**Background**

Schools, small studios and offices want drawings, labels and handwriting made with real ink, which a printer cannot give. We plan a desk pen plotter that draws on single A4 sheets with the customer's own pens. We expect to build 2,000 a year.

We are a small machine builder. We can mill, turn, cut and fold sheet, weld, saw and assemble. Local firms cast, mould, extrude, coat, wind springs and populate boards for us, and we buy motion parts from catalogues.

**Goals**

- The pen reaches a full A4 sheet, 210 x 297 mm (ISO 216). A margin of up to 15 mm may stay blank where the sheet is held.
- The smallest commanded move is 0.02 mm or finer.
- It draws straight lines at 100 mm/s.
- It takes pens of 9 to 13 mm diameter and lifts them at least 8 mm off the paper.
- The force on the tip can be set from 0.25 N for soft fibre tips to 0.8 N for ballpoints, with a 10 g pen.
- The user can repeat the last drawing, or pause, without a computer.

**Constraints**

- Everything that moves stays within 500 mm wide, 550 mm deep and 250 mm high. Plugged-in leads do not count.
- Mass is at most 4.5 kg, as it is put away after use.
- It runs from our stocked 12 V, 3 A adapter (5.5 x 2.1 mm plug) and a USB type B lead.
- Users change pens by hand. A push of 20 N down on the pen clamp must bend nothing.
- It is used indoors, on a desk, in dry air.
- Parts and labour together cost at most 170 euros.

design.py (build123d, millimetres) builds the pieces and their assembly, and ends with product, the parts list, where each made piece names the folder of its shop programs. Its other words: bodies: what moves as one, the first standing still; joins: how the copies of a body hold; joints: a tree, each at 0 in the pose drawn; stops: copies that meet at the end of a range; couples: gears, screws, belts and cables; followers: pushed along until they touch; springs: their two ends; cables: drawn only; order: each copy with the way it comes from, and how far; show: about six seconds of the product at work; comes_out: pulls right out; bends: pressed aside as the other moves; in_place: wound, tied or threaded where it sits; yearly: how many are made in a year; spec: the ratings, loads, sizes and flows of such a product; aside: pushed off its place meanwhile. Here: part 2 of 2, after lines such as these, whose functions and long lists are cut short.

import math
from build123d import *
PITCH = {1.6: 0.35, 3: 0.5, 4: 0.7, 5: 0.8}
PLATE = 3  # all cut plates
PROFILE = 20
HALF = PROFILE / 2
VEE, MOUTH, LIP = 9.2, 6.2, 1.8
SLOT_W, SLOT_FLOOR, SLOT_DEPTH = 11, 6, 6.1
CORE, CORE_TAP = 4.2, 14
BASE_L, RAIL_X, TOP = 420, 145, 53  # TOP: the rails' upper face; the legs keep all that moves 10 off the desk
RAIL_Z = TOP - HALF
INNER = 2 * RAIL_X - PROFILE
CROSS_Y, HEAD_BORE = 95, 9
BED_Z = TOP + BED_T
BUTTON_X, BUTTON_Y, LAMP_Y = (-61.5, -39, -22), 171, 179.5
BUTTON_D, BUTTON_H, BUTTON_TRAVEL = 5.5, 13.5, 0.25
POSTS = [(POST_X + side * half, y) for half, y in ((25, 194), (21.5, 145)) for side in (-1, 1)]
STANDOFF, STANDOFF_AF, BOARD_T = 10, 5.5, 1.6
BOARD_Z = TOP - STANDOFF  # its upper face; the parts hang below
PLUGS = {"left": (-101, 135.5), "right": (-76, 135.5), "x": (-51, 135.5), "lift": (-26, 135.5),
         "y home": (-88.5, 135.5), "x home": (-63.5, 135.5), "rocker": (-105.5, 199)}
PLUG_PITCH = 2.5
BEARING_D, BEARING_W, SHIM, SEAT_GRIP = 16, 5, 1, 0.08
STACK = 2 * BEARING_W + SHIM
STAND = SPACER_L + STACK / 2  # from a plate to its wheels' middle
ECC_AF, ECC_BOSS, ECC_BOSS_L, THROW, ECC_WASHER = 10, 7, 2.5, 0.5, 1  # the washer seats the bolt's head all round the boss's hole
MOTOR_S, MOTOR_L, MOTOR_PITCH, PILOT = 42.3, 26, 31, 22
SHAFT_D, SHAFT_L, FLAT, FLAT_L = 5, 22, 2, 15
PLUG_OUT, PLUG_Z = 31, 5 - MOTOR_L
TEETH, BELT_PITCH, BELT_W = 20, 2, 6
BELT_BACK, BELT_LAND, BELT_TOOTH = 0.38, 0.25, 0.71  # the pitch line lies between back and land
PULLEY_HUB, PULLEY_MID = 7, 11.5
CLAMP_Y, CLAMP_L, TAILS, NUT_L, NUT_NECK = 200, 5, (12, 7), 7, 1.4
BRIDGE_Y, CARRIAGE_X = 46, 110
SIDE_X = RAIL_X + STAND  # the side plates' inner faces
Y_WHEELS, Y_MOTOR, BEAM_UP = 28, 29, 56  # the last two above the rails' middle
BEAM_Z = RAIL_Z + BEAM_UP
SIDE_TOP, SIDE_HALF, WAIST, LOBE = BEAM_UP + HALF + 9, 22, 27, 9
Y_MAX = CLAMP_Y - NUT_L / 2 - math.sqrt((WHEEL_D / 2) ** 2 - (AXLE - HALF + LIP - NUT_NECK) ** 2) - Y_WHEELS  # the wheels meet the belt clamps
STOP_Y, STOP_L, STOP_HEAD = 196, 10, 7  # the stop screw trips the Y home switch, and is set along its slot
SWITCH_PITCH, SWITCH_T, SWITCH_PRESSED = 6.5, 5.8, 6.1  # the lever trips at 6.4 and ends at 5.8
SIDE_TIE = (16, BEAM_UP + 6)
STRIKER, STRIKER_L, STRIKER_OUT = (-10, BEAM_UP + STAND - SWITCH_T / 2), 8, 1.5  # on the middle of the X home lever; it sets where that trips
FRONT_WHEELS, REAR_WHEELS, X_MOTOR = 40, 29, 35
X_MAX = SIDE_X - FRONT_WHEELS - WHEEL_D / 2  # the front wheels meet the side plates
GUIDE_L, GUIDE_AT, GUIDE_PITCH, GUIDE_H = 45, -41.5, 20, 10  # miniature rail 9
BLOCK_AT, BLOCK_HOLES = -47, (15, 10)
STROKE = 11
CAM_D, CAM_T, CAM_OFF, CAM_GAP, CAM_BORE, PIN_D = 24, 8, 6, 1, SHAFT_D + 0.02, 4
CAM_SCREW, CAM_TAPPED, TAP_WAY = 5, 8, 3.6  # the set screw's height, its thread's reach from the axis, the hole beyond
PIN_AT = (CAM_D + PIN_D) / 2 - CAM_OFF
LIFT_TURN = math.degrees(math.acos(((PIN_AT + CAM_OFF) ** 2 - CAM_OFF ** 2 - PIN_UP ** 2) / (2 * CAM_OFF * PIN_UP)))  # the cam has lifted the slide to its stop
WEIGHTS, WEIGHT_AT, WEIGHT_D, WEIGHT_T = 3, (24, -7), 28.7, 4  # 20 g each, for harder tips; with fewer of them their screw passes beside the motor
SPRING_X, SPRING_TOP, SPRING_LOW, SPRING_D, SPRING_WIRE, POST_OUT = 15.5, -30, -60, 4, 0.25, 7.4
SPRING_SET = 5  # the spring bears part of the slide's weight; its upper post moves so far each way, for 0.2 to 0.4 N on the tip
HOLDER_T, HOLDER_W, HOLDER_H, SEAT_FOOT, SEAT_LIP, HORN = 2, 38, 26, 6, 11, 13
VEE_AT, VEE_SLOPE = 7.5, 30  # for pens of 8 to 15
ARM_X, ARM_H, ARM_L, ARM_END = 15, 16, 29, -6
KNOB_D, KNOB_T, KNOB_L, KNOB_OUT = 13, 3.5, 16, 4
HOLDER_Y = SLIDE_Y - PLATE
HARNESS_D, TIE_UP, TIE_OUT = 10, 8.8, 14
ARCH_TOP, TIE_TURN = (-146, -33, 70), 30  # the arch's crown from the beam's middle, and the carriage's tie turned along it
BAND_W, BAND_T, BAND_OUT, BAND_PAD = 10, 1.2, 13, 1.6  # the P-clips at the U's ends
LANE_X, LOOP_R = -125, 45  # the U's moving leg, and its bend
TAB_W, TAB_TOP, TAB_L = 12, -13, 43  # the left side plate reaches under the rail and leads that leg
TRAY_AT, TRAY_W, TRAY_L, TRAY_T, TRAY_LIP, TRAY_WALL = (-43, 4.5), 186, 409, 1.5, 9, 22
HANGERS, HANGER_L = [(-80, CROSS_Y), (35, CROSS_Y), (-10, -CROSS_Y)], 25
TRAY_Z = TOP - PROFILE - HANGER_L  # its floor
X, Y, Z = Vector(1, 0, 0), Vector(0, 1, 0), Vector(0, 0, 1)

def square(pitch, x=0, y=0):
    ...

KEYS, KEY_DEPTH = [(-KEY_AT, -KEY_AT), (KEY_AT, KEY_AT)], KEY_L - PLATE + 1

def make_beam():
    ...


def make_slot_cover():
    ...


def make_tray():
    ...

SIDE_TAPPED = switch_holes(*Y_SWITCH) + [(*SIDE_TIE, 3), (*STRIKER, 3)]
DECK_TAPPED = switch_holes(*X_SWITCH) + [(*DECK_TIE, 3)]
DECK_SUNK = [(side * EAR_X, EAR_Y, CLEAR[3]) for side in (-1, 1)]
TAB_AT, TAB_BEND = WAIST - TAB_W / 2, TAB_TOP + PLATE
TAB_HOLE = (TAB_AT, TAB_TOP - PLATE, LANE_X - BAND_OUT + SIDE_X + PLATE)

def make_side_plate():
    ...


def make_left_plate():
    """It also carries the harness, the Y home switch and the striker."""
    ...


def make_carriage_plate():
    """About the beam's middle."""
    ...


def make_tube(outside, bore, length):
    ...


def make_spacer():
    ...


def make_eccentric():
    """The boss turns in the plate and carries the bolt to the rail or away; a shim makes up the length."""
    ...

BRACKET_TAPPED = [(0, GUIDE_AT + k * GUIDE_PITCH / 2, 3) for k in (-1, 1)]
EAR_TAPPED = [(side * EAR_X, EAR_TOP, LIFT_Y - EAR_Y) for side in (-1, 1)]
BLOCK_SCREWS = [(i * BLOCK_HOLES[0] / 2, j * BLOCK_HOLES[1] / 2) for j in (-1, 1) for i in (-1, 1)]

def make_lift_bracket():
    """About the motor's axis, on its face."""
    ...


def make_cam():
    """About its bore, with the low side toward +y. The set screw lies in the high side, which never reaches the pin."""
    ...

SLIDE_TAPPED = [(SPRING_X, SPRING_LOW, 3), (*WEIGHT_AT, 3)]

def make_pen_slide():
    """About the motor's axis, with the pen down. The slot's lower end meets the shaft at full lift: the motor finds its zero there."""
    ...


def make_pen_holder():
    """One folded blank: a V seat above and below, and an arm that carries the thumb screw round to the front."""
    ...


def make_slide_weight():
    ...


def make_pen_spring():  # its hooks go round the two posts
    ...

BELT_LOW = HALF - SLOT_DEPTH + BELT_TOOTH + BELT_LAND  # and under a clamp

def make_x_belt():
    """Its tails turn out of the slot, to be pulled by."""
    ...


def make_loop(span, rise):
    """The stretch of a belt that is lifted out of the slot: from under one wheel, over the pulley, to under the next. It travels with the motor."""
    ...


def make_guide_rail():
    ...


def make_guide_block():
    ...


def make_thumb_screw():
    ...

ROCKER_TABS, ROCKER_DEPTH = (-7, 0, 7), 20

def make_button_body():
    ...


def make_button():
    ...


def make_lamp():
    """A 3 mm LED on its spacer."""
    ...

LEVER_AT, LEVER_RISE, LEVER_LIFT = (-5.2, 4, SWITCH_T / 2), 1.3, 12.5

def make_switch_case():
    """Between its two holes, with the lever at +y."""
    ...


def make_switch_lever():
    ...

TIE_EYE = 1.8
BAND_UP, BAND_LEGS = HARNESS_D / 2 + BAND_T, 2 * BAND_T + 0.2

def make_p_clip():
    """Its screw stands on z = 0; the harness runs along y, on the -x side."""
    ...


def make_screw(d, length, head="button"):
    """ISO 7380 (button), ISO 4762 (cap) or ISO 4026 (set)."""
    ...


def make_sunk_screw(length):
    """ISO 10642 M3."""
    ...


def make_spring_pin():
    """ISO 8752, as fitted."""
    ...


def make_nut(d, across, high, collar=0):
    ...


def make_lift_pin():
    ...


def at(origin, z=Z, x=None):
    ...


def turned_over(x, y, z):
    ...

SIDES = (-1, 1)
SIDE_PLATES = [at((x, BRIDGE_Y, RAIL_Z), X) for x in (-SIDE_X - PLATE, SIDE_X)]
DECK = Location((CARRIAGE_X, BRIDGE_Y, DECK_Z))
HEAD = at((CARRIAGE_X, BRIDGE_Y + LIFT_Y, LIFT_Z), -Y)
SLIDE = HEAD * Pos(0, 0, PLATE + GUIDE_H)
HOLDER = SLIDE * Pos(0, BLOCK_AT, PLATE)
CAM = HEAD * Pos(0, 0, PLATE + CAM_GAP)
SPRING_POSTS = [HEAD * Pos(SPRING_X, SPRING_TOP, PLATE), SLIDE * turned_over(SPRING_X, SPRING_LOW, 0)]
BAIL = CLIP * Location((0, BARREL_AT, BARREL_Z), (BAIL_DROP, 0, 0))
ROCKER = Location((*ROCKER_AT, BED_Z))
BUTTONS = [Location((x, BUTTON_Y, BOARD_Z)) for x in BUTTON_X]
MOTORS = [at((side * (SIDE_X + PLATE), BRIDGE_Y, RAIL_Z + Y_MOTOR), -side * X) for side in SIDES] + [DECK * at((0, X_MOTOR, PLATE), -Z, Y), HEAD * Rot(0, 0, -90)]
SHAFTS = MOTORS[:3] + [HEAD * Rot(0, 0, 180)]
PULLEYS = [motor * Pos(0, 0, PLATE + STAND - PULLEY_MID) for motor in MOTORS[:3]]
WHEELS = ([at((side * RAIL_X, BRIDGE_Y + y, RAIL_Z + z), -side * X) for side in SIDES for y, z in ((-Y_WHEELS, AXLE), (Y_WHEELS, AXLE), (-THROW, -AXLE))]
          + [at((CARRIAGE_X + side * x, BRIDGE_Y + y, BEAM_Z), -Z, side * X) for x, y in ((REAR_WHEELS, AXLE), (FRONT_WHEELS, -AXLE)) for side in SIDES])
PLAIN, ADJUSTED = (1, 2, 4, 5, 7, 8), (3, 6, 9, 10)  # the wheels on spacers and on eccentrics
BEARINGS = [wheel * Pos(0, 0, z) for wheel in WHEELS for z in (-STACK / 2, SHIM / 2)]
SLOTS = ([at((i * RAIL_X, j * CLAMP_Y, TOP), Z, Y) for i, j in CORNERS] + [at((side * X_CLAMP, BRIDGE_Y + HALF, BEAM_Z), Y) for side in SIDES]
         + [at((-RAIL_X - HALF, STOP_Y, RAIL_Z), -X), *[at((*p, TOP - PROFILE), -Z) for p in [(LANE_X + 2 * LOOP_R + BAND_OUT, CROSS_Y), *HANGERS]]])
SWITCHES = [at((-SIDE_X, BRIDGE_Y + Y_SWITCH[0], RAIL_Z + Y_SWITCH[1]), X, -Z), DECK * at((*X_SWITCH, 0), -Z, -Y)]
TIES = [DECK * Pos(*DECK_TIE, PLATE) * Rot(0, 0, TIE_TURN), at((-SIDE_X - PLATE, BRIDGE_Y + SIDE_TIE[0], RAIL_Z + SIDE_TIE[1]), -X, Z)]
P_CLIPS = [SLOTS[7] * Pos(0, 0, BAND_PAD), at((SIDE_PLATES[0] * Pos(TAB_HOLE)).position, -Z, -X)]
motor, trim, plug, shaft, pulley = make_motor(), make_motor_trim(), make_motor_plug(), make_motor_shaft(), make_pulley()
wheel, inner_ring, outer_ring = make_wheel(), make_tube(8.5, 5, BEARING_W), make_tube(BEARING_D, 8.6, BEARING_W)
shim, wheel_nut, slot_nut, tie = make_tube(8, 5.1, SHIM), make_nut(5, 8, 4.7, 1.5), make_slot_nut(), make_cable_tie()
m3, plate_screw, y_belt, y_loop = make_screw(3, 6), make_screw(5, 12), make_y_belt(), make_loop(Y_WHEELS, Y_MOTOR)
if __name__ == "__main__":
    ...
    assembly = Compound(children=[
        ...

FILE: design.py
        *[Pos(*post, BED_Z) * m3 for post in POSTS],  # Panel screw
        *[turned_over(*post, BOARD_Z - BOARD_T) * m3 for post in POSTS],  # Panel screw
        *[place * make_button_body() for place in BUTTONS],  # Button body
        BUTTONS[0] * make_button(),  # Red button-1
        *[place * make_button() for place in BUTTONS[1:]],  # White button
        *[Pos(x, LAMP_Y, BOARD_Z) * make_lamp() for x in BUTTON_X],  # Indicator

        *[place * Pos(0, 0, -LIP) * slot_nut for place in SLOTS],  # Slot nut
        *[place * Pos(0, 0, BELT_LOW + BELT_BACK - HALF + CLAMP_L) * make_screw(4, CLAMP_L, "set") for place in SLOTS[:6]],  # Clamp screw
        SLOTS[6] * Pos(0, 0, STOP_L - SLOT_DEPTH) * make_screw(4, STOP_L, "cap"),  # Stop screw-1
        *[at((side * RAIL_X, 0, RAIL_Z), X) * y_belt for side in SIDES],  # Y belt
        *[at((side * RAIL_X, BRIDGE_Y, RAIL_Z), X) * y_loop for side in SIDES],  # Y belt loop
        Pos(0, BRIDGE_Y, BEAM_Z) * make_x_belt(),  # X belt-1
        Pos(CARRIAGE_X, BRIDGE_Y, BEAM_Z) * make_loop(REAR_WHEELS, X_MOTOR),  # X belt loop-1
        SIDE_PLATES[0] * make_left_plate(),  # Left side plate-1
        SIDE_PLATES[1] * make_side_plate(),  # Side plate-1
        at((0, BRIDGE_Y, BEAM_Z), X) * make_beam(),  # Beam-1
        at((0, BRIDGE_Y, BEAM_Z + HALF), X) * make_slot_cover(),  # Slot cover-1
        *[at((side * (SIDE_X + PLATE), BRIDGE_Y, BEAM_Z), side * X) * plate_screw for side in SIDES],  # Plate screw
        *[at((side * (SIDE_X + PLATE), BRIDGE_Y + y, BEAM_Z + z), side * X) * make_spring_pin() for side in SIDES for y, z in KEYS],  # Beam pin
        DECK * make_carriage_plate(),  # Carriage plate-1
        *[place * motor for place in MOTORS],  # Motor
        *[place * trim for place in MOTORS],  # Motor trim
        *[place * plug for place in MOTORS],  # Motor plug
        *[place * shaft for place in SHAFTS],  # Motor shaft
        *[place * Pos(*p, PLATE) * m3 for place in MOTORS for p in square(MOTOR_PITCH)],  # Motor screw
        *[place * pulley for place in PULLEYS],  # Pulley
        *[place * at(way * (r + 4) + Z * PULLEY_HUB / 2, way) * make_screw(3, 4, "set") for place in PULLEYS for way, r in ((Y, FLAT), (X, SHAFT_D / 2))],  # Set screw, thread lock
        CAM * at((0, -FLAT - 4, CAM_SCREW), -Y) * make_screw(3, 4, "set"),  # Set screw, thread lock-7
        *[place * wheel for place in WHEELS],  # Wheel
        *[place * inner_ring for place in BEARINGS],  # Inner ring
        *[place * outer_ring for place in BEARINGS],  # Outer ring
        *[place * Pos(0, 0, -SHIM / 2) * shim for place in WHEELS],  # Shim
        *[WHEELS[k - 1] * Pos(0, 0, -STACK / 2 - SHIM) * shim for k in ADJUSTED],  # Shim
        *[WHEELS[k - 1] * Pos(0, 0, -STAND) * make_spacer() for k in PLAIN],  # Spacer
        *[WHEELS[k - 1] * Pos(THROW, 0, -STAND) * make_eccentric() for k in ADJUSTED],  # Eccentric
        *[WHEELS[k - 1] * turned_over(0, 0, -STAND - PLATE) * make_tube(10, 5.3, ECC_WASHER) for k in ADJUSTED],  # Wheel washer
        *[place * turned_over(0, 0, -STAND - PLATE - ECC_WASHER * (k in ADJUSTED)) * make_screw(5, 35) for k, place in enumerate(WHEELS, 1)],  # Wheel bolt
        *[place * Pos(0, 0, STACK / 2) * wheel_nut for place in WHEELS],  # Wheel nut
        *[place * make_switch_case() for place in SWITCHES],  # Home switch
        *[place * make_switch_lever() for place in SWITCHES],  # Home lever
        *[place * Pos(side * SWITCH_PITCH / 2, 0, SWITCH_T) * make_screw(1.6, 8, "cap") for place in SWITCHES for side in SIDES],  # Switch screw
        *[place * tie for place in TIES],  # Cable tie
        *[place * Pos(0, 0, TIE_EYE) * make_tube(7, 3.2, 0.5) for place in TIES],  # Washer
        *[place * Pos(0, 0, TIE_EYE + 0.5) * m3 for place in TIES],  # Tie screw
        SLOTS[7] * make_tube(12, 4.3, BAND_PAD),  # Anchor washer-1
        *[place * make_p_clip() for place in P_CLIPS],  # P-clip
        *[place * Pos(0, 0, BAND_LEGS) * make_tube(9, 4.3, 0.8) for place in P_CLIPS],  # P-clip washer
        P_CLIPS[0] * Pos(0, 0, BAND_LEGS + 0.8) * make_screw(4, 10),  # Anchor screw-1
        P_CLIPS[1] * Pos(0, 0, BAND_LEGS + 0.8) * make_screw(4, 8),  # Tab screw-1
        Pos(*TRAY_AT, TRAY_Z - TRAY_T) * make_tray(),  # Tray-1
        *[place * make_tube(12, 4.3, HANGER_L) for place in SLOTS[8:]],  # Hanger
        *[place * Pos(0, 0, HANGER_L + TRAY_T) * make_screw(4, 30) for place in SLOTS[8:]],  # Tray screw
        SIDE_PLATES[0] * turned_over(*STRIKER, PLATE + STRIKER_OUT - STRIKER_L) * make_screw(3, STRIKER_L, "set"),  # Striker-1
        SIDE_PLATES[0] * turned_over(*STRIKER, 0) * make_nut(3, 5.5, 2.4),  # Striker nut-1
        HEAD * make_lift_bracket(),  # Lift bracket-1
        *[DECK * Pos(x, y, PLATE) * make_sunk_screw(6) for x, y, _ in DECK_SUNK],  # Bracket screw
        HEAD * Pos(0, GUIDE_AT, PLATE) * make_guide_rail(),  # Guide rail-1
        *[HEAD * Pos(x, y, PLATE + 3) * make_screw(3, 6, "cap") for x, y, _ in BRACKET_TAPPED],  # Guide screw
        HEAD * Pos(0, BLOCK_AT, PLATE) * make_guide_block(),  # Guide block-1
        CAM * make_cam(),  # Cam-1
        SLIDE * make_pen_slide(),  # Pen slide-1
        SLIDE * Pos(0, PIN_AT, PLATE - 8) * make_lift_pin(),  # Lift pin-1
        HOLDER * make_pen_holder(),  # Pen holder-1
        *[HOLDER * Pos(*p, HOLDER_T) * make_tube(7, 3.2, 0.5) for p in BLOCK_SCREWS],  # Washer
        *[HOLDER * Pos(*p, HOLDER_T + 0.5) * make_screw(3, 8) for p in BLOCK_SCREWS],  # Holder screw
        HOLDER * Pos(0, 0, ARM_L + KNOB_OUT) * make_thumb_screw(),  # Thumb screw-1
        *[SLIDE * Pos(*WEIGHT_AT, PLATE + k * WEIGHT_T) * make_slide_weight() for k in range(WEIGHTS)],  # Slide weight
        SLIDE * Pos(*WEIGHT_AT, PLATE + WEIGHTS * WEIGHT_T) * make_screw(3, 16),  # Weight screw-1
        SPRING_POSTS[0] * Pos(0, 0, POST_OUT) * make_screw(3, 16),  # Setting post-1
        SPRING_POSTS[1] * Pos(0, 0, POST_OUT) * make_screw(3, 10),  # Spring post-1
        *[place * make_nut(3, 5.5, 2.4) for place in [*SPRING_POSTS, SPRING_POSTS[0] * turned_over(0, 0, -PLATE)]],  # Post nut
        HEAD * at((SPRING_X, SPRING_LOW + 1.5, PLATE + GUIDE_H / 2), Y) * make_pen_spring(),  # Pen spring-1
    ])


# ---- The product

def n(name, *numbers):
    return [f"{name}-{k}" for k in numbers]


def upto(name, last, first=1):
    return n(name, *range(first, last + 1))


def point(place, x=0, y=0, z=0):
    return tuple((place * Pos(x, y, z)).position)


def way(place, axis=Z):
    return tuple((place * Pos(axis)).position - place.position)


def made(folder, material, finish):
    return {"folder": folder, "material": material, "finish": finish}


def unit(name, material, finish, grams, *threads, **more):
    return {"bought": name, "material": material, "finish": finish, "grams": grams, **({"threads": list(threads)} if threads else {}), **more}


def thread(d, start, end, male=False):
    return {"male": male, "d": d, "pitch": PITCH[d], "from": start, "to": end}


def put(copies, side, travel=40):
    return {"put": [copies] if isinstance(copies, str) else copies, "from": tuple(side), "travel": travel}


def group(name, first, *steps):
    return {"group": name, "steps": [{"put": [first] if isinstance(first, str) else first}, *steps]}


def motor_parts(k):
    return [f"Motor-{k}", f"Motor trim-{k}", f"Motor plug-{k}", f"Motor shaft-{k}"]


def motor_steps(k):
    out = Vector(way(MOTORS[k - 1]))
    steps = [put(motor_parts(k), -out), put(upto("Motor screw", 4 * k, 4 * k - 3), out)]
    if k <= len(PULLEYS):
        steps += [put(f"Pulley-{k}", out), put(n(SET_SCREW, 2 * k - 1), way(PULLEYS[k - 1], Y), 8), put(n(SET_SCREW, 2 * k), way(PULLEYS[k - 1], X), 8)]
    return steps


# What lies on each wheel's bolt: under its head, and between the plate and the wheel
WASHERS = {k: [f"Wheel washer-{i}"] for i, k in enumerate(ADJUSTED, 1)}
SPACERS = ({k: [f"Spacer-{i}"] for i, k in enumerate(PLAIN, 1)}
           | {k: [f"Eccentric-{i}", f"Shim-{len(WHEELS) + i}"] for i, k in enumerate(ADJUSTED, 1)})


def axles(*wheels):
    return [c for k in wheels for c in (f"Wheel bolt-{k}", *WASHERS.get(k, ()), *SPACERS[k], f"Shim-{k}", f"Wheel nut-{k}", *n("Inner ring", 2 * k - 1, 2 * k))]

def wheel_steps(*wheels):
    steps = []
    for k in wheels:
        out = Vector(way(WHEELS[k - 1]))
        steps += [group(f"wheel {k}", f"Wheel-{k}", put([f"Outer ring-{2 * k - 1}", f"Inner ring-{2 * k - 1}"], -out, 12), put(f"Shim-{k}", out, 12),
                        put([f"Outer ring-{2 * k}", f"Inner ring-{2 * k}"], out, 12)),
                  *[put(c, -out) for c in WASHERS.get(k, ())], put(f"Wheel bolt-{k}", -out), *[put(c, out) for c in SPACERS[k]], put(f"@wheel {k}", out), put(f"Wheel nut-{k}", out)]
    return steps


def post_steps(k, post, side):
    return [group(f"post {k}", post, put(f"Post nut-{k}", -side)), put(f"@post {k}", side)]


def hinge(name, on, place, axis=Z, **more):
    return {"name": name, "type": "hinge", "on": on, "moves": name, "at": point(place), "axis": way(place, axis), **more}


def slide(name, on, place, axis, low, high, **more):
    return {"name": name, "type": "slide", "on": on, "moves": name, "at": point(place), "axis": tuple(axis), "range": [low, high], **more}


PER_DEGREE = TEETH * BELT_PITCH / 360
PEN_Y = HOLDER_Y - VEE_AT - 6  # a pen's tip, from the beam
PARK = (-100, 50)  # the tip's place after homing: the bridge leaves buttons and rocker free
STEPPER = "NEMA 17 stepper motor 42 x 26, D shaft 5, 1 A, 0.16 N m, with plug"
GUIDE = "profile rail and carriage miniature 9, standard, 45 long, 1.86 kN"
CLIP_UNIT = "clipboard clip 100 mm, wire bail with torsion spring"
ROCKER_UNIT = "snap-in rocker switch with red 12 V lamp, 21 x 15, 10 A"
BUTTON_UNIT = "tactile switch 6 x 6 x 11 with round cap, through-hole, 1.6 N"
SWITCH_UNIT = "lever microswitch 12.8 x 6.5 x 5.8, 1 A, solder pins"
Y_BELT = "timing belt round-tooth 2 mm, 6 wide, open, 470 long"
X_BELT = "timing belt round-tooth 2 mm, 6 wide, open, 390 long"
SET_SCREW = "Set screw, thread lock"
BLACK = "#353537 anodised"


def tapped(holes):
    return [thread(d, (x, y, 0), (x, y, PLATE)) for x, y, d in holes]

def core(length):
    return [thread(5, (0, 0, end * length / 2), (0, 0, end * (length / 2 - CORE_TAP))) for end in SIDES]


def plot(x, y):
    """The motors' angles that bring the pen over this point of the bed."""
    return {"x motor": (CARRIAGE_X - x) / PER_DEGREE, "left motor": (y - PEN_Y - BRIDGE_Y) / PER_DEGREE}


def via(body, place, direction):
    """A point of a cable, given from the origin of the body that carries it."""
    origin = {"frame": Vector(), "bridge": Vector(0, BRIDGE_Y, BEAM_Z), "carriage": DECK.position}[body]
    return [body, tuple(origin + Vector(place)), tuple(Vector(direction).normalized())]


def from_board(plug, pin, pins):
    x, y = PLUGS[plug]
    return via("frame", (x - (pin - (pins - 1) / 2) * PLUG_PITCH, y, BOARD_Z - BOARD_T), -Z)


def into(body, place, *spot):
    return [body, point(place, *spot), way(place, Y)]


# The harness: from the board round the U in the tray, under the left rail, up the side plate and in an arch to the carriage.
# The U is 380 long between its clips. Its bend rolls along the tray at half the bridge's speed, from y = -147 to 16, and so stays ahead of the board;
# it is drawn at the front end. The arch is 335 long between its ties, and rolls up into a loop as the carriage comes home; its crown is drawn on the bridge
OUTSIDE, BEHIND, LOW, CROSSING = -SIDE_X - PLATE - TIE_UP, SIDE_TIE[0] + TIE_OUT, TAB_HOLE[1] - BAND_UP - BEAM_UP, WAIST + 11
BEND_Y, LYING = TAB_AT - BAND_W / 2 - Y_MAX, TRAY_Z + HARNESS_D / 2
UNDER_BED = [*[via("frame", (LANE_X + 2 * LOOP_R, CROSS_Y + y, TOP - PROFILE - BAND_PAD - BAND_UP), -Y) for y in (14, -8)],
             *[via("frame", (LANE_X + k * LOOP_R, y, LYING), to) for k, y, to in ((2, 20, -Y), (2, BEND_Y, -Y), (1, BEND_Y - LOOP_R, -X), (0, BEND_Y, Y))],
             via("bridge", (LANE_X, TAB_AT + 2, LOW), Y), via("bridge", (LANE_X - 15, CROSSING, LOW + 2), -X), via("bridge", (-SIDE_X, CROSSING, LOW + 2), -X)]
UP_SIDE = [*UNDER_BED, via("bridge", (OUTSIDE - 6, BEHIND + 2, LOW + 22), Z), via("bridge", (OUTSIDE, BEHIND, SIDE_TIE[1] - BEAM_UP), Z)]
HARNESS = [*UP_SIDE, via("bridge", ARCH_TOP, (1, -0.65, 0.1)), ["carriage", point(TIES[0], 4, TIE_OUT, TIE_UP), way(TIES[0], X)]]
COLOURS = ["red plastic", "blue plastic", "green plastic", "black plastic"]


def motor_wires(pin):
    """One of the four cores of each motor's lead; the right motor's runs under the beam's slot cover."""
    side, ends = 1.2 * (pin - 1.5), [into(body, place, 3 * (pin - 1.5), -PLUG_OUT, PLUG_Z) for body, place in zip(["bridge"] * 2 + ["carriage"] * 2, MOTORS)]
    across = [via("bridge", (-192, 13 + side, 20), (-1, -0.5, -0.2)), via("bridge", (-212, -3 + side, 14 + side), -Y), via("bridge", (-192, -7 + side, 10), (1, 0.3, -0.1)),
              *[via("bridge", (x, side * 0.8, HALF - 3.8), X) for x in (-SIDE_X - PLATE, SIDE_X + PLATE)], via("bridge", (SIDE_X + 16, -side, HALF + 2), X)]
    ways = {"left": UNDER_BED, "right": UP_SIDE + across, "x": HARNESS, "lift": HARNESS}
    return [[from_board(plug, pin, 4), *path, end] for (plug, path), end in zip(ways.items(), ends)]


def switch_wires(pin):
    ends = [into(body, place, 5.08 * (pin - 1), -5, SWITCH_T / 2) for body, place in zip(("bridge", "carriage"), SWITCHES)]
    down = via("carriage", (-21, 8 + pin, -2), (-0.2, -0.5, -1))
    up = [via("bridge", (4 - SIDE_X, TAB_AT, LOW), -Y), via("bridge", (4 - SIDE_X, 11, -BEAM_UP - 10), Z)]
    return [[from_board("y home", pin, 2), *UNDER_BED[:-1], *up, ends[0]], [from_board("x home", pin, 2), *HARNESS, down, ends[1]]]


CABLES = [{"d": HARNESS_D, "finish": "black plastic", "through": HARNESS},
          *[{"d": 1.2, "finish": colour, "through": path} for pin, colour in enumerate(COLOURS) for path in motor_wires(pin)],
          *[{"d": 1.1, "finish": colour, "through": path} for pin, colour in enumerate(COLOURS[::3]) for path in switch_wires(pin)],
          *[{"d": 1.8, "finish": colour, "through": [from_board("rocker", pin, 3), via("frame", (-45, 190 - 2 * pin, TRAY_Z + 14), X), ["frame", point(ROCKER, x, 0, -ROCKER_DEPTH), tuple(Z)]]}
            for pin, (x, colour) in enumerate(zip(ROCKER_TABS, ("red plastic", "red plastic", "black plastic")))]]

product = {
    "name": "A4 pen plotter",
    "yearly": 2000,
    "pieces": {
        "Rail": {**made("rail", "aluminium 6063-T6", BLACK), "threads": core(BASE_L)},
        "Cross member": {**made("cross_member", "aluminium 6063-T6", BLACK), "threads": core(INNER)},
        "Beam": {**made("beam", "aluminium 6063-T6", BLACK), "threads": core(2 * SIDE_X)},
        "Slot cover": made("slot_cover", "PVC", "#38383a plastic"),
        "Bed": made("bed", "steel DC01", "#404043 paint"),
        "Corner plate": made("corner_plate", "aluminium 5052-H32", BLACK),
        "Foot": made("foot", "rubber EPDM", "black rubber"),
        "Board": made("board", "FR4", "green"),
        "Tray": made("tray", "aluminium 5052-H32", BLACK),
        "Side plate": made("side_plate", "aluminium 5052-H32", BLACK),
        "Left side plate": {**made("left_side_plate", "aluminium 5052-H32", BLACK), "threads": [*tapped(SIDE_TAPPED), thread(4, TAB_HOLE, (TAB_AT, TAB_TOP, TAB_HOLE[2]))]},
        "Carriage plate": {**made("carriage_plate", "aluminium 5052-H32", BLACK), "threads": tapped(DECK_TAPPED)},
        "Wheel": made("wheel", "acetal (POM)", "black plastic"),
        "Spacer": made("spacer", "aluminium 6061-T6", "aluminium"),
        "Eccentric": made("eccentric", "stainless steel 303", "stainless steel"),
        "Lift bracket": {**made("lift_bracket", "mild steel S235", "#353537 paint"), "threads": tapped(BRACKET_TAPPED) + [thread(3, (x, y, z), (x, y - PLATE, z)) for x, y, z in EAR_TAPPED]},
        "Cam": {**made("cam", "aluminium 6061-T6", BLACK), "threads": [thread(3, (0, -CAM_TAPPED, CAM_SCREW), (0, -CAM_BORE / 2, CAM_SCREW))]},
        "Pen slide": {**made("pen_slide", "aluminium 5052-H32", BLACK), "threads": tapped(SLIDE_TAPPED)},
        "Pen holder": {**made("pen_holder", "mild steel S235", "#353537 paint"), "threads": [thread(3, (0, 0, ARM_L), (0, 0, ARM_L - HOLDER_T))]},
        "Slide weight": made("slide_weight", "mild steel S235", "#353537 paint"),
        "Pen spring": made("pen_spring", "stainless steel 304", "stainless steel"),
        "Motor": unit(STEPPER, "die-cast aluminium", "#3a3a3c paint", 135, *[thread(3, (*p, 0), (*p, -4.5)) for p in square(MOTOR_PITCH)]),
        "Motor trim": unit(STEPPER, "steel", "zinc steel", 1.7),
        "Motor plug": unit(STEPPER, "pa66", "white plastic", 1),
        "Motor shaft": unit(STEPPER, "stainless steel 303", "ground steel", 7),
        "Pulley": unit("timing pulley GT2, 20 teeth, 6 mm belt, bore 5", "aluminium 6061", "aluminium", 6,
                       thread(3, (2.5, 0, 3.5), (8, 0, 3.5)), thread(3, (0, 2.5, 3.5), (0, 8, 3.5))),
        # Each belt is one length, tensioned to 15 N. It is drawn as a stretch that fills the slot and a raised loop that travels with the motor
        "Y belt": unit(Y_BELT, "rubber", "black rubber", 3.2, flexible=True),
        "Y belt loop": unit(Y_BELT, "rubber", "black rubber", 0.3, flexible=True),
        "X belt": unit(X_BELT, "rubber", "black rubber", 2.6, flexible=True),
        "X belt loop": unit(X_BELT, "rubber", "black rubber", 0.3, flexible=True),
        "Slot nut": unit("T-slot nut for profile 20, slot 6, M4, slide-in, steel", "mild steel", "zinc steel", 1.3, thread(4, (0, 0, NUT_NECK), (0, 0, -2.6))),
        "Guide rail": unit(GUIDE, "bearing steel", "ground steel", 17),
        "Guide block": unit(GUIDE, "bearing steel", "ground steel", 16, *[thread(3, (*p, GUIDE_H), (*p, GUIDE_H - 3)) for p in BLOCK_SCREWS]),
        "Thumb screw": unit("knurled thumb screw M3 x 16, steel, white plastic head 13 x 3.5", "steel", "#e8e8e8 plastic", 1.5, thread(3, (0, 0, 0), (0, 0, -KNOB_L), True)),
        "Clip base": unit(CLIP_UNIT, "steel", "chrome", 22),
        "Clip bail": unit(CLIP_UNIT, "steel", "chrome", 5),
        "Clip caps": unit(CLIP_UNIT, "pvc", "black plastic", 0.6),
        "Rocker housing": unit(ROCKER_UNIT, "pa66", "black plastic", 3.2),
        "Rocker": unit(ROCKER_UNIT, "pc", "red plastic", 1.1),
        "Button body": unit(BUTTON_UNIT, "pa6", "black plastic", 0.25),
        "Red button": unit(BUTTON_UNIT, "pom", "red plastic", 0.2),
        "White button": unit(BUTTON_UNIT, "pom", "white plastic", 0.2),
        "Indicator": unit("LED 3 mm red, water-clear, 2 V 5 mA, on 8 mm spacer", "epoxy", "clear", 0.2),
        "Home switch": unit(SWITCH_UNIT, "pbt", "black plastic", 0.5),
        "Home lever": unit(SWITCH_UNIT, "stainless steel 301", "stainless steel", 0.1),
        "Standoff": unit("hexagon standoff M3 x 10, female-female, 5.5 across flats, brass", "brass", "brass", 1.8,
                         *[thread(3, (0, 0, end), (0, 0, STANDOFF / 2)) for end in (0, STANDOFF)]),
        "Cable tie": unit("nylon cable tie with M4 screw eye, 3.6 wide", "pa66", "black plastic", 0.8, flexible=True),
        "P-clip": unit("nylon P-clip 10 mm, 10 wide, M4, black", "pa6", "black plastic", 0.85, flexible=True),
        "Hanger": unit("aluminium round spacer M4 x 25, plain, outside 12", "aluminium 6061", "aluminium", 6.7),
        "Beam pin": unit("slotted spring pin ISO 8752 2 x 10, heavy duty, 2.82 kN", "spring steel", "oiled spring steel", 0.15, flexible=True),
        "Shim": unit("shim ring 5 x 8 x 1, steel", "steel", "steel", 0.2),
        "Anchor washer": unit("thick washer DIN 7349 M4, 12 x 1.6, zinc steel", "mild steel", "zinc steel", 1.2),
        # The screws of motors, beam, bracket, guide, holder, switches and ties also go in with thread lock
        **{name: {"bought": size, "finish": finish} for finish, sizes in {
            "blackened steel": {"Frame screw": "ISO4762 M5x25", "Plate screw": "ISO7380 M5x12", "Bed screw": "ISO7380 M5x8", "Wheel bolt": "ISO7380 M5x35",
                                "Clip screw": "ISO7380 M4x6", "Anchor screw": "ISO7380 M4x10", "Tab screw": "ISO7380 M4x8", "Tray screw": "ISO7380 M4x30",
                                "Tie screw": "ISO7380 M3x6", "Bracket screw": "ISO10642 M3x6", "Wheel washer": "ISO7089 M5",
                                "Clamp screw": "ISO4026 M4x5", SET_SCREW: "ISO4026 M3x4", "Striker": "ISO4026 M3x8"},
            "zinc steel": {"Panel screw": "ISO7380 M3x6", "Motor screw": "ISO7380 M3x6", "Guide screw": "ISO4762 M3x6", "Holder screw": "ISO7380 M3x8",
                           "Setting post": "ISO7380 M3x16", "Weight screw": "ISO7380 M3x16", "P-clip washer": "ISO7089 M4",
                           "Spring post": "ISO7380 M3x10", "Stop screw": "ISO4762 M4x10", "Switch screw": "ISO4762 M1.6x8", "Wheel nut": "ISO7040 M5",
                           "Clip nut": "ISO4032 M4", "Post nut": "ISO4032 M3", "Striker nut": "ISO4032 M3", "Washer": "ISO7089 M3", "Bed nut": "CLINCH M5"},
            "ground steel": {"Lift pin": "ISO2338 4x8", "Inner ring": "BEARING 625", "Outer ring": "BEARING 625"}}.items() for name, size in sizes.items()},
    },
    "bodies": {
        "frame": [],
        "bridge": ["Left side plate-1", "Side plate-1", "Beam-1", *upto("Beam pin", 4), "Slot cover-1", *n("Plate screw", 5, 6), *motor_parts(1)[:3], *motor_parts(2)[:3], *upto("Motor screw", 8),
                   *axles(1, 2, 3, 4, 5, 6), *n("Y belt loop", 1, 2), "X belt-1", *n("Slot nut", 5, 6), *n("Clamp screw", 5, 6),
                   "Home switch-1", *n("Switch screw", 1, 2), "Cable tie-2", "Washer-2", "Tie screw-2", "P-clip-2", "P-clip washer-2", "Tab screw-1", "Striker-1", "Striker nut-1"],
        "carriage": ["Carriage plate-1", *motor_parts(3)[:3], *motor_parts(4)[:3], *upto("Motor screw", 16, 9), *axles(7, 8, 9, 10), "X belt loop-1",
                     "Home switch-2", *n("Switch screw", 3, 4), "Cable tie-1", "Washer-1", "Tie screw-1", "Lift bracket-1", *n("Bracket screw", 1, 2),
                     "Guide rail-1", *n("Guide screw", 1, 2)],
        "pen force": ["Setting post-1", *n("Post nut", 1, 3), "Pen spring-1"],
        "pen": ["Guide block-1", "Pen slide-1", "Lift pin-1", "Pen holder-1", *upto("Washer", 6, 3), *upto("Holder screw", 4), "Spring post-1", "Post nut-2",
                *upto("Slide weight", WEIGHTS), "Weight screw-1"],
        **{name: [f"Motor shaft-{k}", f"Pulley-{k}", *n(SET_SCREW, 2 * k - 1, 2 * k)] for k, name in enumerate(("left motor", "right motor", "x motor"), 1)},
        "lift motor": ["Motor shaft-4", "Cam-1", *n(SET_SCREW, 7)],
        **{f"wheel {k}": [f"Wheel-{k}", *n("Outer ring", 2 * k - 1, 2 * k)] for k in range(1, 11)},
        "thumb screw": ["Thumb screw-1"], "bail": ["Clip bail-1", "Clip caps-1"], "rocker": ["Rocker-1"],
        "pause": ["Red button-1"], "record": ["White button-1"], "run": ["White button-2"], "y home": ["Home lever-1"], "x home": ["Home lever-2"],
    },
    "joins": [*[[f"Outer ring-{k}", f"Wheel-{(k + 1) // 2}", "press"] for k in range(1, 21)],
              *[[f"Bed nut-{k}", "Bed-1", "press"] for k in range(1, 5)], *[[f"Foot-{k}", f"Corner plate-{k}", "press"] for k in range(1, 5)],
              *[[c, "Board-1", "solder"] for c in upto("Button body", 3) + upto("Indicator", 3)],
              ["Rocker housing-1", "Bed-1", "snap"], ["Lift pin-1", "Pen slide-1", "press"],
              *[[f"Beam pin-{k}", c, "press"] for k in range(1, 5) for c in ("Beam-1", "Left side plate-1" if k < 3 else "Side plate-1")]],
    "joints": [
        slide("bridge", "frame", Pos(0, BRIDGE_Y, RAIL_Z), Y, -Y_MAX - BRIDGE_Y, Y_MAX - BRIDGE_Y),
        slide("carriage", "bridge", Pos(CARRIAGE_X, BRIDGE_Y, BEAM_Z), X, -X_MAX - CARRIAGE_X, X_MAX - CARRIAGE_X),
        slide("pen", "carriage", SLIDE * Pos(0, BLOCK_AT), Z, 0, STROKE),
        # The setting post's front nut is locked on it as a shoulder; a key from the front draws the rear nut against the bracket
        slide("pen force", "carriage", SPRING_POSTS[0], Z, -SPRING_SET, SPRING_SET, holds_by=["Post nut-1", "Lift bracket-1"]),
        hinge("left motor", "bridge", MOTORS[0], range=[(end * Y_MAX - BRIDGE_Y) / PER_DEGREE for end in SIDES]),
        hinge("right motor", "bridge", MOTORS[1], range=[(end * Y_MAX + BRIDGE_Y) / PER_DEGREE for end in SIDES]),
        hinge("x motor", "carriage", MOTORS[2], range=[(end * X_MAX + CARRIAGE_X) / PER_DEGREE for end in SIDES]),
        hinge("lift motor", "carriage", HEAD, range=[-LIFT_TURN, LIFT_TURN]),
        *[hinge(f"wheel {k}", "bridge" if k <= 6 else "carriage", place) for k, place in enumerate(WHEELS, 1)],
        {**hinge("thumb screw", "pen", HOLDER * Pos(0, 0, ARM_L)), "type": "screw", "pitch": PITCH[3], "range": [-360 * KNOB_OUT / PITCH[3], 360 * (KNOB_L - KNOB_OUT) / PITCH[3]], "comes_out": True},
        hinge("bail", "frame", BAIL, -X, range=[0, 50], holds_by=["Clip bail-1", "Clip base-1"]),  # the clip's own spring shuts it again
        hinge("rocker", "frame", ROCKER * Pos(0, 0, 1), Y, range=[0, 20], holds_by=["Rocker-1", "Rocker housing-1"]),
        *[slide(name, "frame", place, -Z, 0, BUTTON_TRAVEL) for name, place in zip(("pause", "record", "run"), BUTTONS)],
        *[hinge(name, on, place * Pos(LEVER_AT), -Z, range=[0, 10.5]) for name, on, place in zip(("y home", "x home"), ("bridge", "carriage"), SWITCHES)],
    ],
    "stops": [{"joint": "bridge", "at": Y_MAX - BRIDGE_Y, "between": ["Wheel-2", "Slot nut-3"]},
              {"joint": "bridge", "at": -Y_MAX - BRIDGE_Y, "between": ["Wheel-1", "Slot nut-1"]},
              {"joint": "carriage", "at": -X_MAX - CARRIAGE_X, "between": ["Wheel-9", "Left side plate-1"]},
              {"joint": "carriage", "at": X_MAX - CARRIAGE_X, "between": ["Wheel-10", "Side plate-1"]},
              {"joint": "pen", "at": STROKE, "between": ["Pen slide-1", "Motor shaft-4"]},
              *[{"joint": "pen force", "at": end * SPRING_SET, "between": ["Setting post-1", "Lift bracket-1"]} for end in SIDES],
              *[{"joint": "lift motor", "at": end * LIFT_TURN, "between": ["Cam-1", "Lift pin-1"]} for end in SIDES]],
    # Each pulley rolls along its fixed belt as a pinion does along a rack: 40 mm a turn.
    "couples": [{"follows": "bridge", "drive": "left motor", "ratio": PER_DEGREE, "between": ["Y belt loop-1", "Pulley-1"]},
                {"follows": "right motor", "drive": "bridge", "ratio": -1 / PER_DEGREE, "between": ["Pulley-2", "Y belt loop-2"]},
                {"follows": "carriage", "drive": "x motor", "ratio": -PER_DEGREE, "between": ["X belt loop-1", "Pulley-3"]}],
    "bends": [["Y belt loop-1", "Pulley-1"], ["Y belt loop-2", "Pulley-2"], ["X belt loop-1", "Pulley-3"]],  # the belt feeds through its loop
    "followers": [{"joint": "pen", "between": ["Lift pin-1", "Cam-1"], "toward": -1},
                  {"joint": "y home", "between": ["Home lever-1", "Stop screw-1"], "toward": -1},
                  {"joint": "x home", "between": ["Home lever-2", "Striker-1"], "toward": -1}],
    "springs": [{"copy": "Pen spring-1", "from": ["pen", point(HEAD, SPRING_X, SPRING_LOW + 1.5, PLATE + GUIDE_H / 2)],
                 "to": ["pen force", point(HEAD, SPRING_X, SPRING_TOP - 1.5, PLATE + GUIDE_H / 2)]}],
    "cables": CABLES,
    # The right motor's lead goes in before the slot cover. Laying the harness and setting eccentrics, belts and home switches come last
    "order": [
        {"put": ["Cross member-2"]}, put(n("Slot nut", 8, 9, 10), -X, 180), put("Rail-1", -X), put("Cross member-1", X), put(n("Frame screw", 1, 3), -X),
        put("Slot nut-11", X, 160), put("Rail-2", X), put(n("Frame screw", 2, 4), X),
        group("board", "Board-1", put(["Button body-1", "Red button-1"], Z), put(["Button body-2", "White button-1"], Z), put(["Button body-3", "White button-2"], Z),
              put(upto("Indicator", 3), Z), put(upto("Standoff", 4), Z), put(upto("Panel screw", 8, 5), -Z)),

        group("bed", "Bed-1", put(n("Bed nut", 1, 2), Y), put(n("Bed nut", 3, 4), -Y), put(["Clip base-1", "Clip bail-1", "Clip caps-1"], Z), put(n("Clip screw", 1, 2), Z),
              put(n("Clip nut", 1, 2), -Z), put(["Rocker housing-1", "Rocker-1"], Z), put("@board", -Z), put(upto("Panel screw", 4), Z)),
        put("@bed", Z, 60),
        group("pen head", "Lift bracket-1", *motor_steps(4), put("Cam-1", -Y), put(n(SET_SCREW, 7), -Z), put(["Guide rail-1", "Guide block-1"], -Y),
              *[{**put(f"Guide screw-{k}", -Y), "aside": {"Guide block-1": (0, 0, z)}} for k, z in ((1, 13.5), (2, -2.5))],
              *post_steps(1, "Setting post-1", -Y), put("Post nut-3", Y),
              group("slide", "Pen slide-1", put("Lift pin-1", Y), *post_steps(2, "Spring post-1", Y)), put("@slide", -Y),
              put("Pen holder-1", -Y), put(upto("Washer", 6, 3), -Y, 12), put(upto("Holder screw", 4), -Y, 12), put("Thumb screw-1", -Y),
              *[put(f"Slide weight-{k}", -Y) for k in range(1, WEIGHTS + 1)], put("Weight screw-1", -Y), put("Pen spring-1", X)),
        group("carriage", "Carriage plate-1", *motor_steps(3), put(["Home switch-2", "Home lever-2"], -Z),
              put(n("Switch screw", 3, 4), -Z), put("Cable tie-1", Z), put("Washer-1", Z), put("Tie screw-1", Z), *wheel_steps(7, 8, 9, 10)),

        group("bridge", "Beam-1", put("Slot cover-1", X, 330), put("Slot nut-6", X), put("Side plate-1", X), put(n("Beam pin", 3, 4), X), put("Plate screw-6", X), *motor_steps(2), *wheel_steps(4, 5, 6),
              put("@carriage", -X, 350), put("Slot nut-5", -X), {"put": ["X belt-1", "X belt loop-1"], "in_place": "threaded"}, put(n("Clamp screw", 5, 6), Y),
              put("Left side plate-1", -X), put(n("Beam pin", 1, 2), -X), put("Plate screw-5", -X), *motor_steps(1), put(["Home switch-1", "Home lever-1"], X), put(n("Switch screw", 1, 2), X),
              put("Striker-1", -X), put("Striker nut-1", -X), put("Cable tie-2", -X), put("Washer-2", -X), put("Tie screw-2", -X), *wheel_steps(1, 2, 3)),
        put("@bridge", -Y, 340),
        {"put": ["Y belt-1", "Y belt loop-1"], "in_place": "threaded"}, {"put": ["Y belt-2", "Y belt loop-2"], "in_place": "threaded"},
        put(n("Slot nut", 1, 2), -Y), put(n("Slot nut", 3, 4, 7), Y), put(upto("Clamp screw", 4), Z), put("Stop screw-1", -X),
        put(n("Corner plate", 1, 2), -Y), put(n("Corner plate", 3, 4), Y),
        put(n("Plate screw", 1, 2) + n("Bed screw", 1, 2), -Y), put(n("Plate screw", 3, 4) + n("Bed screw", 3, 4), Y),
        put(upto("Foot", 4), -Z), put("@pen head", -Y, 60), put(n("Bracket screw", 1, 2), Z),
        put("Anchor washer-1", -Z), put(n("P-clip", 1, 2), -Z), put(n("P-clip washer", 1, 2), -Z), put(["Anchor screw-1", "Tab screw-1"], -Z),
        put(upto("Hanger", 3), -Z), put("Tray-1", -Z), put(upto("Tray screw", 3), -Z),
    ],
    "show": [{"move": {"rocker": 20}, "seconds": 0.3}, {"light": True, "seconds": 0.2}, {"move": {"lift motor": LIFT_TURN}, "seconds": 0.3},
             {"move": plot(2 - X_MAX, Y_MAX + PEN_Y - 2), "seconds": 0.9}, {"move": plot(-X_MAX, Y_MAX + PEN_Y), "seconds": 0.3}, {"move": plot(*PARK), "seconds": 0.3},
             {"move": {"run": BUTTON_TRAVEL}, "seconds": 0.2}, {"move": {"run": 0, "lift motor": 0}, "seconds": 0.3},
             *[{"move": plot(x, y), "seconds": 0.7} for x, y in ((70, 50), (70, -150), (-100, -150), PARK, (70, -150))],
             {"move": {"lift motor": 130}, "seconds": 0.3}],
    # 12 V comes from a plug-in adapter, which is left out, as are the loose magnetic strips; the drivers are set to 0.7 A at the peak, at which a motor gives 80 N mm
    "spec": {"size": [384, 443, 153], "grams": 4100, "volts": 12, "watts": 24,
             "work": [{"drive": drive, "by": "motor", "out": out, "travel": travel, "newtons": newtons, "rated": 80}
                      for drive, out, travel, newtons in (("x motor", "carriage", 210, 3), ("left motor", "bridge", 297, 6), ("lift motor", "pen", STROKE, 1.4))]},
}
